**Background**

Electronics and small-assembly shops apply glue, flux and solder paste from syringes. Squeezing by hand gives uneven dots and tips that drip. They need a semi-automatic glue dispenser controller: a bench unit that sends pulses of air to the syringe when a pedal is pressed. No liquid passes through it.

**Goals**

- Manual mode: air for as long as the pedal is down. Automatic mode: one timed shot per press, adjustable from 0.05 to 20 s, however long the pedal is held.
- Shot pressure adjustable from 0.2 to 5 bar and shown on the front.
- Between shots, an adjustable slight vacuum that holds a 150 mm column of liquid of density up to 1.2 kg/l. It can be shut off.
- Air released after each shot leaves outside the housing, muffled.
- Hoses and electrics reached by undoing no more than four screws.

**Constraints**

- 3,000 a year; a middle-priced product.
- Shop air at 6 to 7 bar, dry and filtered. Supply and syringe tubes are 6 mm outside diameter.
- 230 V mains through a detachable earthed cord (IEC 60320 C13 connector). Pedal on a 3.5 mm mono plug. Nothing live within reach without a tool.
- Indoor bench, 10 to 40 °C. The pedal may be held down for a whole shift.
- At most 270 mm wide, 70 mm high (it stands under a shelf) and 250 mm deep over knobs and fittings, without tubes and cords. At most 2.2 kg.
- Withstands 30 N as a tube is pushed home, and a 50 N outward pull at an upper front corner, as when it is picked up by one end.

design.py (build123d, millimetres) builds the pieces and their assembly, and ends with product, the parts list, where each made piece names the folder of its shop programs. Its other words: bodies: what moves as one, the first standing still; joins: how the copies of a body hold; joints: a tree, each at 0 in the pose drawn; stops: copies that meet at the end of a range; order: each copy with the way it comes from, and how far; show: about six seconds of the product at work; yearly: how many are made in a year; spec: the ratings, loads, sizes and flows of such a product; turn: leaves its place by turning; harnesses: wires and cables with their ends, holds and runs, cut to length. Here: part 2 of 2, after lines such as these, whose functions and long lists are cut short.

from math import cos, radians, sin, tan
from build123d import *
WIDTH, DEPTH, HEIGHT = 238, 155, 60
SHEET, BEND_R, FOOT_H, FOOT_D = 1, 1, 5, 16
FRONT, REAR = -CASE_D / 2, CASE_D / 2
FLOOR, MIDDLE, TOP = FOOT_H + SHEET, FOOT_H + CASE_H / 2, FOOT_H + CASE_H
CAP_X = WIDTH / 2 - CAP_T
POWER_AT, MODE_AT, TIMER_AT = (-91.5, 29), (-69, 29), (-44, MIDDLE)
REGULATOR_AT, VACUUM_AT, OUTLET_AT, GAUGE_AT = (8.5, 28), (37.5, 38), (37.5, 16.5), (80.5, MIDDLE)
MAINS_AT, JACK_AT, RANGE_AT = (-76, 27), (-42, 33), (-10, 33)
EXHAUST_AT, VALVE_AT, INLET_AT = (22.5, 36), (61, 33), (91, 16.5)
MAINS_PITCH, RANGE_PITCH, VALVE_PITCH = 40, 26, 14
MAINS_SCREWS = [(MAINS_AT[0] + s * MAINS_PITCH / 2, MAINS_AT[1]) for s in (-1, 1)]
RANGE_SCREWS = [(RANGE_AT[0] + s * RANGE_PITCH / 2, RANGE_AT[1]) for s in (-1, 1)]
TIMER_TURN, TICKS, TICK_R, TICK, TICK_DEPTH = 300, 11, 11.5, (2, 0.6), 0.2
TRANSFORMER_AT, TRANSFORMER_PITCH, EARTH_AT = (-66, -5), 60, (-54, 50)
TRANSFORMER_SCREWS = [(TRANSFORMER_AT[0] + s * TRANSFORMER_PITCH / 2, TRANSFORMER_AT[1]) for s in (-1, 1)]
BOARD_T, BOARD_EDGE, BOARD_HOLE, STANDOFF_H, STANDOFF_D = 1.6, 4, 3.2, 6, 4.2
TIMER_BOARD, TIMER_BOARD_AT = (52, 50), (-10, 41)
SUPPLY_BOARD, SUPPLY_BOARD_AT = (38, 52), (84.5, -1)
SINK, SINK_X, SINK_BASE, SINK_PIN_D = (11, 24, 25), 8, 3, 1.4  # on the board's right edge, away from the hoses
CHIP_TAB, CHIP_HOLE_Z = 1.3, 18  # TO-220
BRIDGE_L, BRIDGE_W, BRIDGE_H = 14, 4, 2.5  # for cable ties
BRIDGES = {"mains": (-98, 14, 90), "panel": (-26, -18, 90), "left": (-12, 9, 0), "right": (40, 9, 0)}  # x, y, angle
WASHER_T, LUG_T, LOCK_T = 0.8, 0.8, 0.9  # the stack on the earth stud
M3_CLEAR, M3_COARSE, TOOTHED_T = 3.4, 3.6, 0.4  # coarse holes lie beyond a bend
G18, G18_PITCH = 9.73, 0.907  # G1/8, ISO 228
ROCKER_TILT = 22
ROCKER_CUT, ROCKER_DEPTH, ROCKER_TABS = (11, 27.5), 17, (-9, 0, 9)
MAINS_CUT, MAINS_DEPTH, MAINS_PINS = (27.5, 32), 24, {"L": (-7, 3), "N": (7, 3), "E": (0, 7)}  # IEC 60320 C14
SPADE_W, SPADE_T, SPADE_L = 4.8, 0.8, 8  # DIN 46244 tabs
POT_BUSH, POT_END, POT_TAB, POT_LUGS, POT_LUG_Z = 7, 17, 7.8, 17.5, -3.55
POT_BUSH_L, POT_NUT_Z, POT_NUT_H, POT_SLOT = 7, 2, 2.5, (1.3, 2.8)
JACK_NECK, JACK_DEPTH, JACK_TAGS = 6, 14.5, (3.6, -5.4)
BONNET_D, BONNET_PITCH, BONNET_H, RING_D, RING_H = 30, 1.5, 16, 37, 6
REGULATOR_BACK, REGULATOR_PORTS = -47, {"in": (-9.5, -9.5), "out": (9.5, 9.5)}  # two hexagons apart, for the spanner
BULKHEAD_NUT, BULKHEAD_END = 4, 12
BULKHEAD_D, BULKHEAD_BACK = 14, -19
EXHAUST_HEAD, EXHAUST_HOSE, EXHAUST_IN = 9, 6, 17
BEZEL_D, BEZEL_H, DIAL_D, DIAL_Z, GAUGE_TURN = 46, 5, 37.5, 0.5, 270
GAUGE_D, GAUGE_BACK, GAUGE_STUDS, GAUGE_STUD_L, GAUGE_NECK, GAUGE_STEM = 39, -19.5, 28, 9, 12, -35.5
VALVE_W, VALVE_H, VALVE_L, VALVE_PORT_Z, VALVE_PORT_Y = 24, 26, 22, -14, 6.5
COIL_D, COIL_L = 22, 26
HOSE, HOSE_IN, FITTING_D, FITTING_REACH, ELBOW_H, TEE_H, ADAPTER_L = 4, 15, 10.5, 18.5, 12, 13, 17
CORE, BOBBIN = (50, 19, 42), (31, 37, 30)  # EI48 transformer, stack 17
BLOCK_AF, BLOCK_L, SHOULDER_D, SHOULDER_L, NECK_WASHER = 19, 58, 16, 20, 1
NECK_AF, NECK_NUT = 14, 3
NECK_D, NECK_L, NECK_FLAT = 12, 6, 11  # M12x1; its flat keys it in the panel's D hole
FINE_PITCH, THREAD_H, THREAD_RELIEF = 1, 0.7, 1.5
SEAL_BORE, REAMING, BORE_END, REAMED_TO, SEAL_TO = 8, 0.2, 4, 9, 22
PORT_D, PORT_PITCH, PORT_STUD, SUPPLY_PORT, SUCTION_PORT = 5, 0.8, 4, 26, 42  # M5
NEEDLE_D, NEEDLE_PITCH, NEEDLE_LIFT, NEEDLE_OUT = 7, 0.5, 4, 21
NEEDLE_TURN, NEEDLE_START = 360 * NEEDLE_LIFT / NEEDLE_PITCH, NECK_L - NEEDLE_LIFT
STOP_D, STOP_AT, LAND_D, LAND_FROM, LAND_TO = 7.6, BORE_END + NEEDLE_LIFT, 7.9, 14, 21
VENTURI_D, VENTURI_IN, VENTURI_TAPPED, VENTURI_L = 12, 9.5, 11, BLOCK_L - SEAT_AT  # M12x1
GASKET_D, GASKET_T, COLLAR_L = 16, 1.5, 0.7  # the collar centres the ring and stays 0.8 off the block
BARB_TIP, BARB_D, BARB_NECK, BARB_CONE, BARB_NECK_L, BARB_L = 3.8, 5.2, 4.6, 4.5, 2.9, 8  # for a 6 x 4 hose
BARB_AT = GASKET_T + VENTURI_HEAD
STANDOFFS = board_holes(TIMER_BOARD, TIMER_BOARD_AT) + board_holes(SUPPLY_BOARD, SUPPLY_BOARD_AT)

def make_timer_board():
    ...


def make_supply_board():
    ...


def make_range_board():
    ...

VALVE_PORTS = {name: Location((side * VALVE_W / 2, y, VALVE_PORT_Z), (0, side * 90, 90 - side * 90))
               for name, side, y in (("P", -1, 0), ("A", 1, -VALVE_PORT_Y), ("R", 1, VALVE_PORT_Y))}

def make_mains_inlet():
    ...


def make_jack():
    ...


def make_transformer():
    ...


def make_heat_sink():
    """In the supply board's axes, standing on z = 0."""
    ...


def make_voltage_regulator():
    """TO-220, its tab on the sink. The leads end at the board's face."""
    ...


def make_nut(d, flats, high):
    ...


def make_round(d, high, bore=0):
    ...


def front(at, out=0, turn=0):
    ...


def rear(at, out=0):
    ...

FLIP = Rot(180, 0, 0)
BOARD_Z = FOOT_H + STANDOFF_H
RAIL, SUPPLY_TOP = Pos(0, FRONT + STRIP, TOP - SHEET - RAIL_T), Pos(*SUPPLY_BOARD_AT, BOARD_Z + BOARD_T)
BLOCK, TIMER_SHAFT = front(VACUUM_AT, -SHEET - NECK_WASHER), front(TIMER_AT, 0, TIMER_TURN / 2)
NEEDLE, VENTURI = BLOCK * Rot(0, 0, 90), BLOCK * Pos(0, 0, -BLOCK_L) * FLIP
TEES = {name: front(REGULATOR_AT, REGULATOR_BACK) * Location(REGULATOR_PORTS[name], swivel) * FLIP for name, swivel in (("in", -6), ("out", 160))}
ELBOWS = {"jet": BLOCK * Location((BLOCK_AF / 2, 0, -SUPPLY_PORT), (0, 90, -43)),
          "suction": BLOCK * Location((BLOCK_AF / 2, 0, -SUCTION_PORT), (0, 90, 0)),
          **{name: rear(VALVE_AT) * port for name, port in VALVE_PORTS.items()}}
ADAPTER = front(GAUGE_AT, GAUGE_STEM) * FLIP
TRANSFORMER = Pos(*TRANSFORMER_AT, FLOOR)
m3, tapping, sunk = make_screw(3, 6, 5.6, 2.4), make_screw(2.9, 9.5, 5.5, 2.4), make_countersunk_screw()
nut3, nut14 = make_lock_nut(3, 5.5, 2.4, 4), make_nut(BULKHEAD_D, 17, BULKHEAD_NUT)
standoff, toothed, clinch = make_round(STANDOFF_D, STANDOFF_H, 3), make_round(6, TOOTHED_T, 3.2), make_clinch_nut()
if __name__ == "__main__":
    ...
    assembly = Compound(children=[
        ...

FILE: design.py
        rear(MAINS_AT) * make_mains_inlet(),  # Mains inlet-1
        *[rear(at, 3) * sunk for at in MAINS_SCREWS],  # Inlet screw
        *[rear(at, -SHEET) * FLIP * nut3 for at in MAINS_SCREWS],  # Inlet nut
        rear(JACK_AT) * make_jack(),  # Trigger jack-1
        rear(JACK_AT) * make_nut(JACK_NECK, 8, 1.8),  # Jack nut-1
        TRANSFORMER * make_transformer(),  # Transformer-1
        *[Pos(*at, FLOOR + 1) * toothed for at in TRANSFORMER_SCREWS],  # Toothed washer
        *[Pos(*at, FLOOR + 1 + TOOTHED_T) * m3 for at in TRANSFORMER_SCREWS],  # Transformer screw
        Pos(*EARTH_AT, FOOT_H) * make_round(4, 8),  # Earth stud-1
        Pos(*EARTH_AT, FLOOR) * make_round(9, WASHER_T, 4.3),  # Earth washer-1
        Pos(*EARTH_AT, FLOOR + WASHER_T + LUG_T) * make_round(7.6, LOCK_T, 4.1),  # Lock washer-1
        Pos(*EARTH_AT, FLOOR + WASHER_T + LUG_T + LOCK_T) * make_nut(4, 7, 3.2),  # Earth nut-1
        *[Pos(*at, FOOT_H) * standoff for at in STANDOFFS],  # Standoff
        *[rear(at) * FLIP * standoff for at in RANGE_SCREWS],  # Standoff
        Pos(*TIMER_BOARD_AT, BOARD_Z) * make_timer_board(),  # Timer board-1
        Pos(*SUPPLY_BOARD_AT, BOARD_Z) * make_supply_board(),  # Supply board-1
        SUPPLY_TOP * make_heat_sink(),  # Heat sink-1
        SUPPLY_TOP * make_voltage_regulator(),  # Voltage regulator-1
        SUPPLY_TOP * Location((SINK_X - CHIP_TAB, 0, CHIP_HOLE_Z), (0, -90, 0)) * m3,  # Sink screw-1
        rear(RANGE_AT, -STANDOFF_H - BOARD_T) * make_range_board(),  # Range board-1
        *[Pos(*at, BOARD_Z + BOARD_T) * m3 for at in STANDOFFS],  # Board screw
        *[rear(at, -STANDOFF_H - BOARD_T) * FLIP * m3 for at in RANGE_SCREWS],  # Board screw
    ])


# ---------------------------------------------------------------- product
X, Y, Z, NX, NY, NZ = [1, 0, 0], [0, 1, 0], [0, 0, 1], [-1, 0, 0], [0, -1, 0], [0, 0, -1]


def spot(place, *local):
    return [round(v, 2) for v in (place * Pos(*local)).position]


def copies(name, last, first=1):
    return [f"{name}-{i}" for i in range(first, last + 1)]


def made(folder, material, finish, *threads):
    return {"folder": folder, "material": material, "finish": finish, **({"threads": list(threads)} if threads else {})}


def unit(name, material, finish, grams, *threads):
    return {"bought": name, "material": material, "finish": finish, "grams": grams, **({"threads": list(threads)} if threads else {})}


def thread(male, d, pitch, start, end, place=Location()):
    return {"male": male, "d": d, "pitch": pitch, "from": spot(place, 0, 0, start), "to": spot(place, 0, 0, end)}


def control(name, kind, at, axis, travel, wall=front, **more):
    return {"name": name, "type": kind, "on": "case", "moves": name, "at": spot(wall(at), 0, 0, 0), "axis": axis, "range": travel, **more}


def put(names, way, travel):
    return {"put": names, "from": way, "travel": travel}


def put_inside(names, along_y):
    """Lowered through the open top, then pushed into its wall."""
    return {"put": names, "path": [[0, along_y, 0], [0, 0, 70]]}


def end(copy, by, place, out=Z, **pins):
    """A wire's or hose's end at a place; out and pins are in that place's own axes."""
    at = spot(place, 0, 0, 0)
    way = [round(b - a, 2) for a, b in zip(at, spot(place, *out))]
    return {"on": copy, "by": by, "at": at, "out": way, **({"pins": {name: spot(place, *p) for name, p in pins.items()}} if pins else {})}


def plug(board, reference):
    return {"board": f"{board} board-1", "ref": reference}


def ties(*names):
    return {name: {"tie": "Chassis-1", "at": [x, y, FLOOR + BRIDGE_H + 3.5], "along": Y if angle else X}
            for name, (x, y, angle) in BRIDGES.items() if name in names}


def harness(name, ends, runs, **more):
    return {"name": name, "after": "Earth nut-1", "ends": ends, "runs": runs, **more}


def hose(name, start, finish, *way, kind="PU hose 4x2.5", d=HOSE, **more):
    return harness(name, {"a": AIR[start], "b": AIR[finish]}, [["a", *way, "b"]], cables=[{"kind": kind, "d": d, "from": "a", "to": "b"}], **more)


def socket(copy, place, high, out):
    """A hose ends at the bottom of its push-in socket."""
    return end(copy, "fitting", place * Pos(0, 0, high) * Pos(Vector(out) * (FITTING_REACH - HOSE_IN)), out)


AIR = {"outlet": end("Bulkhead fitting-1", "fitting", front(OUTLET_AT, BULKHEAD_BACK + HOSE_IN), NZ),
       "inlet": end("Bulkhead fitting-2", "fitting", rear(INLET_AT, BULKHEAD_BACK + HOSE_IN), NZ),
       "barb": end("Venturi-1", "fitting", VENTURI * Pos(0, 0, BARB_AT)),
       "exhaust": end("Exhaust fitting-1", "fitting", rear(EXHAUST_AT, BULKHEAD_BACK + EXHAUST_IN), NZ),
       "gauge": end("Gauge fitting-1", "fitting", ADAPTER * Pos(0, 0, ADAPTER_L - HOSE_IN)),
       **{name: socket(f"Elbow fitting-{i}", place, ELBOW_H, X) for i, (name, place) in enumerate(ELBOWS.items(), 1)},
       **{f"{name} {side}": socket(f"Tee fitting-{i}", place, TEE_H, out)
          for i, (name, place) in enumerate(TEES.items(), 1) for side, out in (("run", Z), ("branch", X))}}
# Rockers of the KCD3 pattern: pressed at the top (on, automatic), they join mid to low; the red one's lamp lies between mid and top
ROCKER_PINS = {name: (0, y, 0) for name, y in zip(("low", "mid", "top"), ROCKER_TABS)}
ROCKER_WIRES, MAINS_WIRES = -ROCKER_DEPTH - SPADE_L / 2, rear(MAINS_AT, -MAINS_DEPTH - SPADE_L / 2)

HARNESSES = [
    harness("Earth", {"inlet": end("Mains inlet-1", "spade 4.8", MAINS_WIRES * Pos(*MAINS_PINS["E"]), NZ),
                      "stud": end("Earth stud-1", "ring M4", Pos(*EARTH_AT, FLOOR + WASHER_T), NY)},
            [["inlet", 55, [-66, 25, 22], "stud"]], after="Earth washer-1",
            wires=[["PE", "inlet.1", "stud.1", "0.75 mm2 green-yellow"]]),
    harness("Mains", {"inlet": end("Mains inlet-1", "spade 4.8", MAINS_WIRES, NZ, L=MAINS_PINS["L"], N=MAINS_PINS["N"]),
                      "switch": end("Power switch-1", "spade 4.8", front(POWER_AT, ROCKER_WIRES), NZ, **ROCKER_PINS),
                      "primary": end("Transformer-1", "lead", TRANSFORMER * Pos(-9, BOBBIN[1] / 2, 10), Y),
                      "neutral": {"by": "splice", "at": [-99, -13, 20], "along": Y}},  # so that each receptacle takes one wire
            [["inlet", 42, "mains"], ["primary", 45, [-86, 29, 12], "mains"], ["mains", 30, "neutral", 35, "switch"]], holds=ties("mains"),
            wires=[["L", "inlet.L", "switch.low", "AWG20 brown 600 V", 0.04], ["L switched", "switch.mid", "primary.1", "AWG20 black 600 V", 0.04],
                   *[["N", pin, "neutral.1", "AWG20 blue 600 V", 0.04] for pin in ("inlet.N", "switch.top", "primary.2")]]),
    harness("Secondary", {"secondary": end("Transformer-1", "lead", TRANSFORMER * Pos(BOBBIN[0] / 2, -12.5, 24), X), "supply": plug("Supply", "J1")},
            [["secondary", 65, [-33, -6, 22], [-27, 7, 10], "left", 53, "right", 58, [55, 5, 17], [63, -6, 31], "supply"]], holds=ties("left", "right"),
            wires=[["AC1", "secondary.1", "supply.1", "AWG22 yellow", 0.3], ["AC2", "secondary.2", "supply.3", "AWG22 yellow", 0.3]]),
    harness("24 V", {"supply": plug("Supply", "J2"), "timer": plug("Timer", "J1")},
            [["supply", 85, [60, 11, 31], [12, 19, 30], "timer"]],
            wires=[["+24V", "supply.1", "timer.1", "AWG24 red", 0.15], ["GND", "supply.2", "timer.2", "AWG24 black", 0.15]]),
    harness("Valve", {"coil": end("Solenoid coil-1", "lead", rear(VALVE_AT, -SHEET - VALVE_L - 14) * Pos(0, COIL_D / 2), Y), "timer": plug("Timer", "J2")},
            [["coil", 80, [48, 38, 51], [11, 34, 45], "timer"]],
            wires=[["+24V", "coil.1", "timer.1", "AWG22 red", 0.13], ["COIL", "coil.2", "timer.2", "AWG22 black", 0.13]]),
    harness("Panel", {"mode": end("Mode switch-1", "spade 4.8", front(MODE_AT, ROCKER_WIRES), NZ, **ROCKER_PINS),
                      "pot": end("Potentiometer-1", "solder", front(TIMER_AT, POT_LUG_Z - SHEET) * Pos(0, POT_LUGS - 1), NZ, start=(5, 0), wiper=(0, 0), stop=(-5, 0)),
                      "j4": plug("Timer", "J4"), "j5": plug("Timer", "J5")},
            [["mode", 65, [-55, -33, 22], [-32, -33, 15], "panel"], ["pot", 70, [-36, -48, 32], "panel"],
             ["panel", 52, [-16, 8, 27], "j4"], ["panel", 48, [-25, 9, 26], "j5"]], holds=ties("panel"), after="Board screw-1",  # the pot is soldered before it goes in
            wires=[["AUTO", "mode.low", "j5.1", "AWG24 green", 0.01], ["DRIVE", "mode.mid", "j5.2", "AWG24 white", 0.01],
                   ["MANUAL", "mode.top", "j5.3", "AWG24 grey", 0.01], ["POT", "pot.start", "j4.1", "AWG24 orange", 0.01],
                   ["TIMING", "pot.wiper", "j4.2", "AWG24 violet", 0.01], ["TIMING", "pot.stop", "j4.3", "AWG24 violet", 0.01]]),
    harness("Pedal", {"jack": end("Trigger jack-1", "solder", rear(JACK_AT, -JACK_DEPTH), NZ, tip=(0, JACK_TAGS[0]), sleeve=(0, JACK_TAGS[1])),
                      "timer": plug("Timer", "J3")},
            [["jack", 32, [-39, 48, 33], "timer"]],
            wires=[["TIP", "jack.tip", "timer.1", "AWG26 white", 0.01], ["GND", "jack.sleeve", "timer.2", "AWG26 black", 0.01]]),
    harness("Range", {"range": plug("Range", "J1"), "timer": plug("Timer", "J6")}, [["range", 38, [-12, 44, 41], "timer"]],
            wires=[[net, f"range.{i}", f"timer.{i}", f"AWG26 {colour}", 0.01] for i, (net, colour) in enumerate(
                (("TIMING", "violet"), ("RANGE1", "red"), ("RANGE2", "orange"), ("RANGE3", "green"), ("RANGE4", "white")), 1)]),
    # The outlet's hose goes in before the vacuum valve covers it; to renew it, the fitting is freed at its nut and drawn back
    hose("Outlet hose", "A", "outlet", 135, after="Bulkhead nut-1"),
    hose("Supply hose", "inlet", "in run", 140, [76, 40, 15], [50, 32, 14], [18, 15, 20]),
    hose("Jet hose", "in branch", "jet", 90, [45, -14, 13]),
    hose("Gauge hose", "out run", "gauge", 125, [34, 15, 46], [62, 6, 47]),
    hose("Pressure hose", "out branch", "P", 185, [-14, 2, 49], [5, 22, 51], [40, 23, 51], [70, 22, 46]),
    hose("Suction hose", "R", "suction", 95),
    # The exhaust's hose comes through the wall with its fitting and slides onto the barb
    hose("Exhaust hose", "barb", "exhaust", 87, kind="PU hose 6x4", d=EXHAUST_HOSE, after="Bulkhead nut-3"),
]

POWER_SWITCH = "lit rocker switch 30.5 x 14.5, 1-pole, 6 A, 230 V"
MODE_SWITCH = "rocker switch 30.5 x 14.5, changeover, 6 A"
POTENTIOMETER = "rotary potentiometer 16 mm, 1M linear, D shaft 18, M7"
REGULATOR = "relieving air pressure regulator 0.1 to 7 bar, rear ports G1/8, panel thread M30x1.5, locking knob"
GAUGE = "panel pressure gauge 40, 0 to 10 bar, back entry G1/8, with bezel and clamp studs"
BULKHEAD = "push-in bulkhead fitting M14x1, 6 mm to 4 mm tube, 10 bar"
VALVE = "direct-acting pneumatic solenoid valve 3/2, M5, closed at rest, vacuum to 8 bar, 24 V DC 3 W"

product = {
    "name": "Semi-automatic glue dispenser controller",
    "yearly": 3000,
    "pieces": {
        "Chassis": made("chassis", "steel DC01", "#1c1c1e paint"),
        "Lid": made("lid", "steel DC01", "#1c1c1e paint"),
        "Lid rail": made("lid_rail", "steel DC01", "#1c1c1e paint"),
        "End cap": made("end_cap", "ABS V0", "matt black plastic"),
        "Label": made("label", "PET", "#e0b400 plastic"),
        "Knob": made("knob", "ABS", "black plastic"),
        "Gauge clamp": made("gauge_clamp", "galvanised steel DX51D", "zinc steel"),
        "Vacuum block": made("vacuum_block", "brass C360", "brass", thread(True, NECK_D, FINE_PITCH, NECK_L, THREAD_RELIEF),
                             thread(False, NEEDLE_D, NEEDLE_PITCH, NECK_L, -BORE_END),
                             thread(False, VENTURI_D, FINE_PITCH, -BLOCK_L, VENTURI_TAPPED - BLOCK_L),
                             *[thread(False, PORT_D, PORT_PITCH, 0, -PORT_STUD, BLOCK.inverse() * ELBOWS[port]) for port in ("jet", "suction")]),
        "Needle": made("needle", "brass C360", "brass", thread(True, NEEDLE_D, NEEDLE_PITCH, NEEDLE_START, THREAD_RELIEF - STOP_AT)),
        "Venturi": made("venturi", "brass C360", "brass", thread(True, VENTURI_D, FINE_PITCH, GASKET_T - COLLAR_L - THREAD_RELIEF, -VENTURI_IN)),
        "Timer board": made("timer_board", "FR4", "green plastic"),
        "Supply board": made("supply_board", "FR4", "green plastic"),
        "Range board": made("range_board", "FR4", "green plastic"),
        "Power switch": unit(POWER_SWITCH, "pa66", "black plastic", 6),
        "Power rocker": unit(POWER_SWITCH, "pc", "#d02810 plastic", 1.5),
        "Mode switch": unit(MODE_SWITCH, "pa66", "black plastic", 6),
        "Mode rocker": unit(MODE_SWITCH, "pc", "#0c9a62 plastic", 1.5),
        "Potentiometer": unit(POTENTIOMETER, "zinc steel", "zinc steel", 6.5, thread(True, POT_BUSH, 0.75, 1, POT_BUSH_L)),
        "Potentiometer shaft": unit(POTENTIOMETER, "aluminium", "aluminium", 1.6),
        "Potentiometer nut": unit(POTENTIOMETER, "nickel brass", "nickel", 0.8, thread(False, POT_BUSH, 0.75, POT_NUT_Z, POT_NUT_Z + POT_NUT_H)),
        "Regulator body": unit(REGULATOR, "zinc", "zinc", 150, *[thread(False, G18, G18_PITCH, 0, 8.5, Pos(*at, REGULATOR_BACK))
                                                                for at in REGULATOR_PORTS.values()]),
        "Regulator bonnet": unit(REGULATOR, "pom", "black plastic", 40, thread(True, BONNET_D, BONNET_PITCH, -SHEET, BONNET_H)),
        "Regulator knob": unit(REGULATOR, "pom", "black plastic", 10),
        "Ring nut": unit("ribbed panel ring nut M30x1.5", "pom", "black plastic", 4, thread(False, BONNET_D, BONNET_PITCH, 0, RING_H)),
        "Gauge case": unit(GAUGE, "stainless steel 304", "chrome", 70, thread(True, G18, G18_PITCH, GAUGE_STEM + 9, GAUGE_STEM),
                           *[thread(True, 3, 0.5, 0, -GAUGE_STUD_L, Pos(0, s * GAUGE_STUDS / 2, GAUGE_BACK)) for s in (-1, 1)]),
        "Gauge dial": unit(GAUGE, "aluminium", "white paint", 1.5),
        "Gauge pointer": unit(GAUGE, "aluminium", "dark grey paint", 0.15),
        "Gauge window": unit(GAUGE, "acrylic", "clear", 1.3),
        "Gauge fitting": unit("push-in fitting G1/8 female, 4 mm tube, with seal, 10 bar", "brass", "nickel", 12, thread(False, G18, G18_PITCH, -7, 0)),
        "Bulkhead fitting": unit(BULKHEAD, "brass", "brass", 26, thread(True, BULKHEAD_D, 1, -SHEET, BULKHEAD_NUT + 1)),
        "Release collar": unit(BULKHEAD, "pom", "#2070d8 plastic", 0.4),
        "Bulkhead nut": unit("panel nut M14x1, hexagon 17, 4 thick, brass", "brass", "nickel", 3.3, thread(False, BULKHEAD_D, 1, 0, BULKHEAD_NUT)),
        "Exhaust fitting": unit("push-in bulkhead fitting M14x1, G1/8 female to 6 mm tube, 10 bar", "brass", "nickel", 26,
                                thread(True, BULKHEAD_D, 1, 0, -2 * BULKHEAD_NUT), thread(False, G18, G18_PITCH, EXHAUST_HEAD, EXHAUST_HEAD - 8.5)),
        "Silencer": unit("pneumatic silencer G1/8, sintered bronze", "brass", "brass", 8, thread(True, G18, G18_PITCH, 0, -6)),
        "Neck nut": unit("panel nut M12x1, hexagon 14, 3 thick, brass", "brass", "brass", 1.5, thread(False, NECK_D, FINE_PITCH, 0, NECK_NUT)),
        "Neck washer": unit("toothed lock washer M12, DIN 6797 J, 13 x 20.5 x 1", "spring steel", "zinc steel", 1.2),  # drawn flat
        # Tees and elbows are each drawn as one piece; a plastic body with its collars swivels on the brass stud
        "Tee fitting": unit("push-in run tee G1/8, 4 mm tube, swivelling, 10 bar", "brass", "nickel", 14, thread(True, G18, G18_PITCH, 0, -6)),
        "Elbow fitting": unit("push-in elbow M5, 4 mm tube, swivelling, 10 bar", "brass", "nickel", 5.3, thread(True, PORT_D, PORT_PITCH, 0, -PORT_STUD)),
        "Solenoid valve": unit(VALVE, "aluminium", "aluminium", 40, *[thread(False, PORT_D, PORT_PITCH, 0, -6, port) for port in VALVE_PORTS.values()],
                               *[thread(False, 3, 0.5, 0, -7, Pos(s * VALVE_PITCH / 2, 0, -SHEET)) for s in (-1, 1)]),
        "Solenoid coil": unit(VALVE, "pa6 over copper", "black plastic", 55),
        "Mains inlet": unit("IEC appliance inlet C14, with fuse T 0.25 A 5 x 20, screwed, 4.8 mm tabs", "pa6", "black plastic", 18),  # the fuse is bought apart
        "Trigger jack": unit("jack socket 3.5 mm, mono, panel", "pa6", "black plastic", 1.2, thread(True, JACK_NECK, 0.5, -SHEET, 3.5)),  # its neck is brass
        "Jack nut": unit("thin panel nut M6x0.5, hexagon 8, brass", "brass", "nickel", 0.4, thread(False, JACK_NECK, 0.5, 0, 1.8)),
        "Transformer": unit("safety transformer EI48, 230 V to 24 V, 8 VA, with thermal fuse, strap and leads", "steel", "zinc steel", 285),
        "Voltage regulator": unit("voltage regulator LM317T, TO-220", "tinned copper in epoxy", "black plastic", 2),
        "Heat sink": unit("heat sink for TO-220, 24 x 11 x 25, 17 K/W, tapped M3, two tinned pins", "aluminium", "aluminium", 8,
                          thread(False, 3, 0.5, 0, SINK_BASE, Location((SINK_X, 0, CHIP_HOLE_Z), (0, 90, 0)))),
        "O-ring": {"bought": "ORING 5.5x1.5", "material": "rubber NBR"},  # both rings are fitted with silicone grease
        "Jet O-ring": {"bought": "ORING 6.5x1.5", "material": "rubber NBR"},
        "Sealing ring": unit("flat sealing ring DIN 7603 12 x 16 x 1.5, copper, for M12", "copper, annealed", "copper", 1.12),
        "Clinch nut": {"bought": "CLINCH M3"},
        "Toothed washer": unit("toothed lock washer M3, DIN 6797 A, 3.2 x 6 x 0.4", "spring steel", "zinc steel", 0.05),  # drawn flat
        "Foot": {"bought": "FOOT 16x5"},
        "Standoff": {"bought": "STANDOFF M3x6"},
        "Earth stud": {"bought": "STUD M4x8"},
        "Earth washer": {"bought": "ISO7089 M4"},
        "Lock washer": unit("spring lock washer M4, DIN 127 B, 4.1 x 7.6 x 0.9", "spring steel", "zinc steel", 0.2),  # drawn flat
        "Cap screw": {"bought": "TAPPING 2.9x9.5"},
        "Inlet screw": {"bought": "ISO10642 M3x10"},
        **{name: {"bought": "ISO7045 M3x6"} for name in ("Board screw", "Valve screw", "Lid screw", "Rail screw", "Sink screw", "Transformer screw")},
        **{name: {"bought": "ISO10511 M3"} for name in ("Gauge nut", "Inlet nut")},
        "Earth nut": {"bought": "ISO4032 M4"},
    },
    "bodies": {"case": ["Chassis-1"], "power": ["Power rocker-1"], "mode": ["Mode rocker-1"], "pressure": ["Regulator knob-1"],
               "time": ["Potentiometer shaft-1", "Knob-1"], "vacuum": ["Needle-1", "O-ring-1", "Knob-2"],
               "pointer": ["Gauge pointer-1"], "release": ["Release collar-1"], "inlet release": ["Release collar-2"]},
    "joins": [*[[name, "Chassis-1", "press"] for name in copies("Standoff", 10) + copies("Clinch nut", 4) + ["Earth stud-1"]],  # self-clinching
              *[[name, "Lid rail-1", "press"] for name in copies("Clinch nut", 6, 5)],
              *[[name, "Chassis-1", "glue"] for name in copies("Foot", 4)], ["Label-1", "Lid-1", "glue"],  # self-adhesive
              ["Power switch-1", "Chassis-1", "snap"], ["Mode switch-1", "Chassis-1", "snap"],
              ["Knob-1", "Potentiometer shaft-1", "press"], ["Knob-2", "Needle-1", "press"],
              ["Voltage regulator-1", "Supply board-1", "solder"], ["Heat sink-1", "Supply board-1", "solder"],  # by leads and pins
              ["Gauge window-1", "Gauge case-1", "press"],  # as the gauge is sold
              ["Lid rail-1", "Chassis-1", "weld"]],  # six spot welds
    "joints": [control("power", "hinge", POWER_AT, NX, [0, 2 * ROCKER_TILT]),
               control("mode", "hinge", MODE_AT, NX, [0, 2 * ROCKER_TILT]),
               control("time", "hinge", TIMER_AT, Y, [0, TIMER_TURN]),
               # The regulator's knob turns only while it is pulled out; pushed in, it is locked
               control("pressure", "turn-slide", REGULATOR_AT, Y, {"slide": [-3, 0], "turn": [0, 2160]}),
               control("vacuum", "screw", VACUUM_AT, NY, [0, NEEDLE_TURN], pitch=NEEDLE_PITCH,
                       holds_by=["O-ring-1", "Vacuum block-1"]),
               control("pointer", "hinge", GAUGE_AT, Y, [0, GAUGE_TURN], holds_by="load"),  # moved by the regulated air
               control("release", "slide", OUTLET_AT, Y, [0, 1]), control("inlet release", "slide", INLET_AT, NY, [0, 1], rear)],
    "stops": [{"joint": "vacuum", "at": 0, "between": ["Needle-1", "Venturi-1"]},
              {"joint": "vacuum", "at": NEEDLE_TURN, "between": ["Needle-1", "Vacuum block-1"]}],
    "order": [  # threaded pieces turn as they go in, and O-rings are stretched over their lands
        {"put": ["Chassis-1"]}, put_inside(["Lid rail-1"], 20),
        put(copies("Standoff", 8) + ["Earth stud-1"], NZ, 15), put(copies("Standoff", 10, 9), Y, 10), put(copies("Clinch nut", 2), NY, 10),
        put(copies("Clinch nut", 6, 3), NZ, 10),
        put_inside(["Bulkhead fitting-1", "Release collar-1"], 60), put(["Bulkhead nut-1"], NY, 20),
        {"group": "regulator", "steps": [{"put": ["Regulator body-1", "Regulator bonnet-1", "Regulator knob-1"]},
                                         put(["Tee fitting-1"], Y, 10), put(["Tee fitting-2"], Y, 10)]},
        {"put": ["@regulator"], "path": [[0, 44, 0], [0, 0, 3], [-160, 0, 0]]}, put(["Ring nut-1"], NY, 45),  # through the open end
        put(["Gauge clamp-1"], X, 60), put(["Gauge case-1", "Gauge dial-1", "Gauge pointer-1", "Gauge window-1"], NY, 40),
        put(copies("Gauge nut", 2), Y, 20), put(["Gauge fitting-1"], Y, 15),
        {"group": "spindle", "steps": [{"put": ["Needle-1"]}, put(["O-ring-1"], Y, 20)]},  # ring and thread greased
        {"group": "cartridge", "steps": [{"put": ["Venturi-1"]}, put(["Sealing ring-1"], NY, 32), put(["Jet O-ring-1"], NY, 10)]},
        {"group": "ejector", "steps": [{"put": ["Vacuum block-1"]}, put(["@spindle"], Y, 85), put(["@cartridge"], Y, 32),
                                       put(copies("Elbow fitting", 2), X, 10), put(["Neck washer-1"], NY, 25)]},
        put_inside(["@ejector"], 62), put(["Neck nut-1"], NY, 25), put(["Knob-2"], NY, 20),
        put_inside(["Range board-1"], -10), put(copies("Board screw", 10, 9), NY, 10),
        put(["Power switch-1", "Power rocker-1"], NY, 30), put(["Mode switch-1", "Mode rocker-1"], NY, 30),
        put_inside(["Bulkhead fitting-2", "Release collar-2"], -25), put(["Bulkhead nut-2"], Y, 20),
        {"group": "sink", "steps": [{"put": ["Heat sink-1"]}, put(["Voltage regulator-1"], NX, 10), put(["Sink screw-1"], NX, 10)]},  # on thermal paste
        {"group": "supply", "steps": [{"put": ["Supply board-1"]}, put(["@sink"], Z, 30)]},
        {"put": ["Timer board-1"], "path": [[0, 0, 4], [0, -11, 0], [-140, 0, 0]]}, {"put": ["@supply"], "path": [[0, 0, 3], [60, 0, 0]]},
        put(copies("Board screw", 8), Z, 55),
        put_inside(["Potentiometer-1", "Potentiometer shaft-1"], 60), put(["Potentiometer nut-1"], NY, 22), put(["Knob-1"], NY, 20),
        put(["Exhaust fitting-1"], Y, 25), put(["Bulkhead nut-3"], NY, 20), put(["Silencer-1"], Y, 10),
        {"group": "valve", "steps": [{"put": ["Solenoid valve-1", "Solenoid coil-1"]}, put(["Elbow fitting-3"], X, 10),
                                     put(copies("Elbow fitting", 5, 4), NX, 10)]},
        put_inside(["@valve"], -5), put(copies("Toothed washer", 4, 3), Y, 10), put(copies("Valve screw", 2), Y, 10),
        put(["Mains inlet-1"], Y, 40), put(copies("Inlet screw", 2), Y, 15), put(copies("Inlet nut", 2), NY, 10),
        put_inside(["Trigger jack-1"], -10), put(["Jack nut-1"], Y, 10),
        # Toothed washers, screws and clinch nuts earth the transformer's strap to the bare steel
        put(["Transformer-1"], Z, 60), put(copies("Toothed washer", 6, 5), Z, 55), put(copies("Transformer screw", 2), Z, 55),
        put(["Earth washer-1"], Z, 55), put(["Lock washer-1"], Z, 55), put(["Earth nut-1"], Z, 55),
        put(["End cap-1"], NX, 15), put(["End cap-2"], X, 15),
        put(copies("Cap screw", 2), NZ, 15), put(copies("Cap screw", 6, 3), Y, 15), put(copies("Rail screw", 2), Z, 15),
        put(["Lid-1"], Y, 135), put(copies("Toothed washer", 2), Y, 10), put(copies("Lid screw", 2), Y, 10),  # the teeth earth the lid
        put(copies("Foot", 4), NZ, 10), put(["Label-1"], Z, 10),
    ],
    "harnesses": HARNESSES,
    "spec": {"size": [WIDTH, None, HEIGHT], "grams": 1940, "volts": 230, "watts": 8,
             "mates": [["Bulkhead fitting-1", "push-in 6"], ["Bulkhead fitting-2", "push-in 6"]],
             "loads": [{"in": "Vacuum block-1", "bar": 7}, {"on": "Bulkhead fitting-1", "newtons": 30, "way": Y},
                       {"on": "End cap-1", "newtons": 50, "way": NX, "at": [-CAP_X, FRONT - 1, TOP]}],
             # The venturi's air, as far as the exhaust hose; a shot runs inlet, regulator, valve P to A, outlet, through bought units
             "flows": [{"of": "air", "bar": 7, "in": spot(BLOCK, BLOCK_AF / 2, 0, -SUPPLY_PORT), "out": spot(VENTURI, 0, 0, BARB_AT + BARB_L - 1),
                        "open": {"vacuum": NEEDLE_TURN}, "shut": {"vacuum": 0}}]},
    "show": [{"move": {"power": 2 * ROCKER_TILT}, "seconds": 0.5}, {"light": True, "seconds": 0.4},
             {"move": {"pressure.slide": -3}, "seconds": 0.3}, {"move": {"pressure.turn": 1080, "pointer": 95}, "seconds": 1.8},
             {"move": {"pressure.slide": 0}, "seconds": 0.3}, {"move": {"mode": 2 * ROCKER_TILT}, "seconds": 0.5},
             {"move": {"time": 180}, "seconds": 1.1}, {"move": {"vacuum": 720}, "seconds": 1.3}],
}
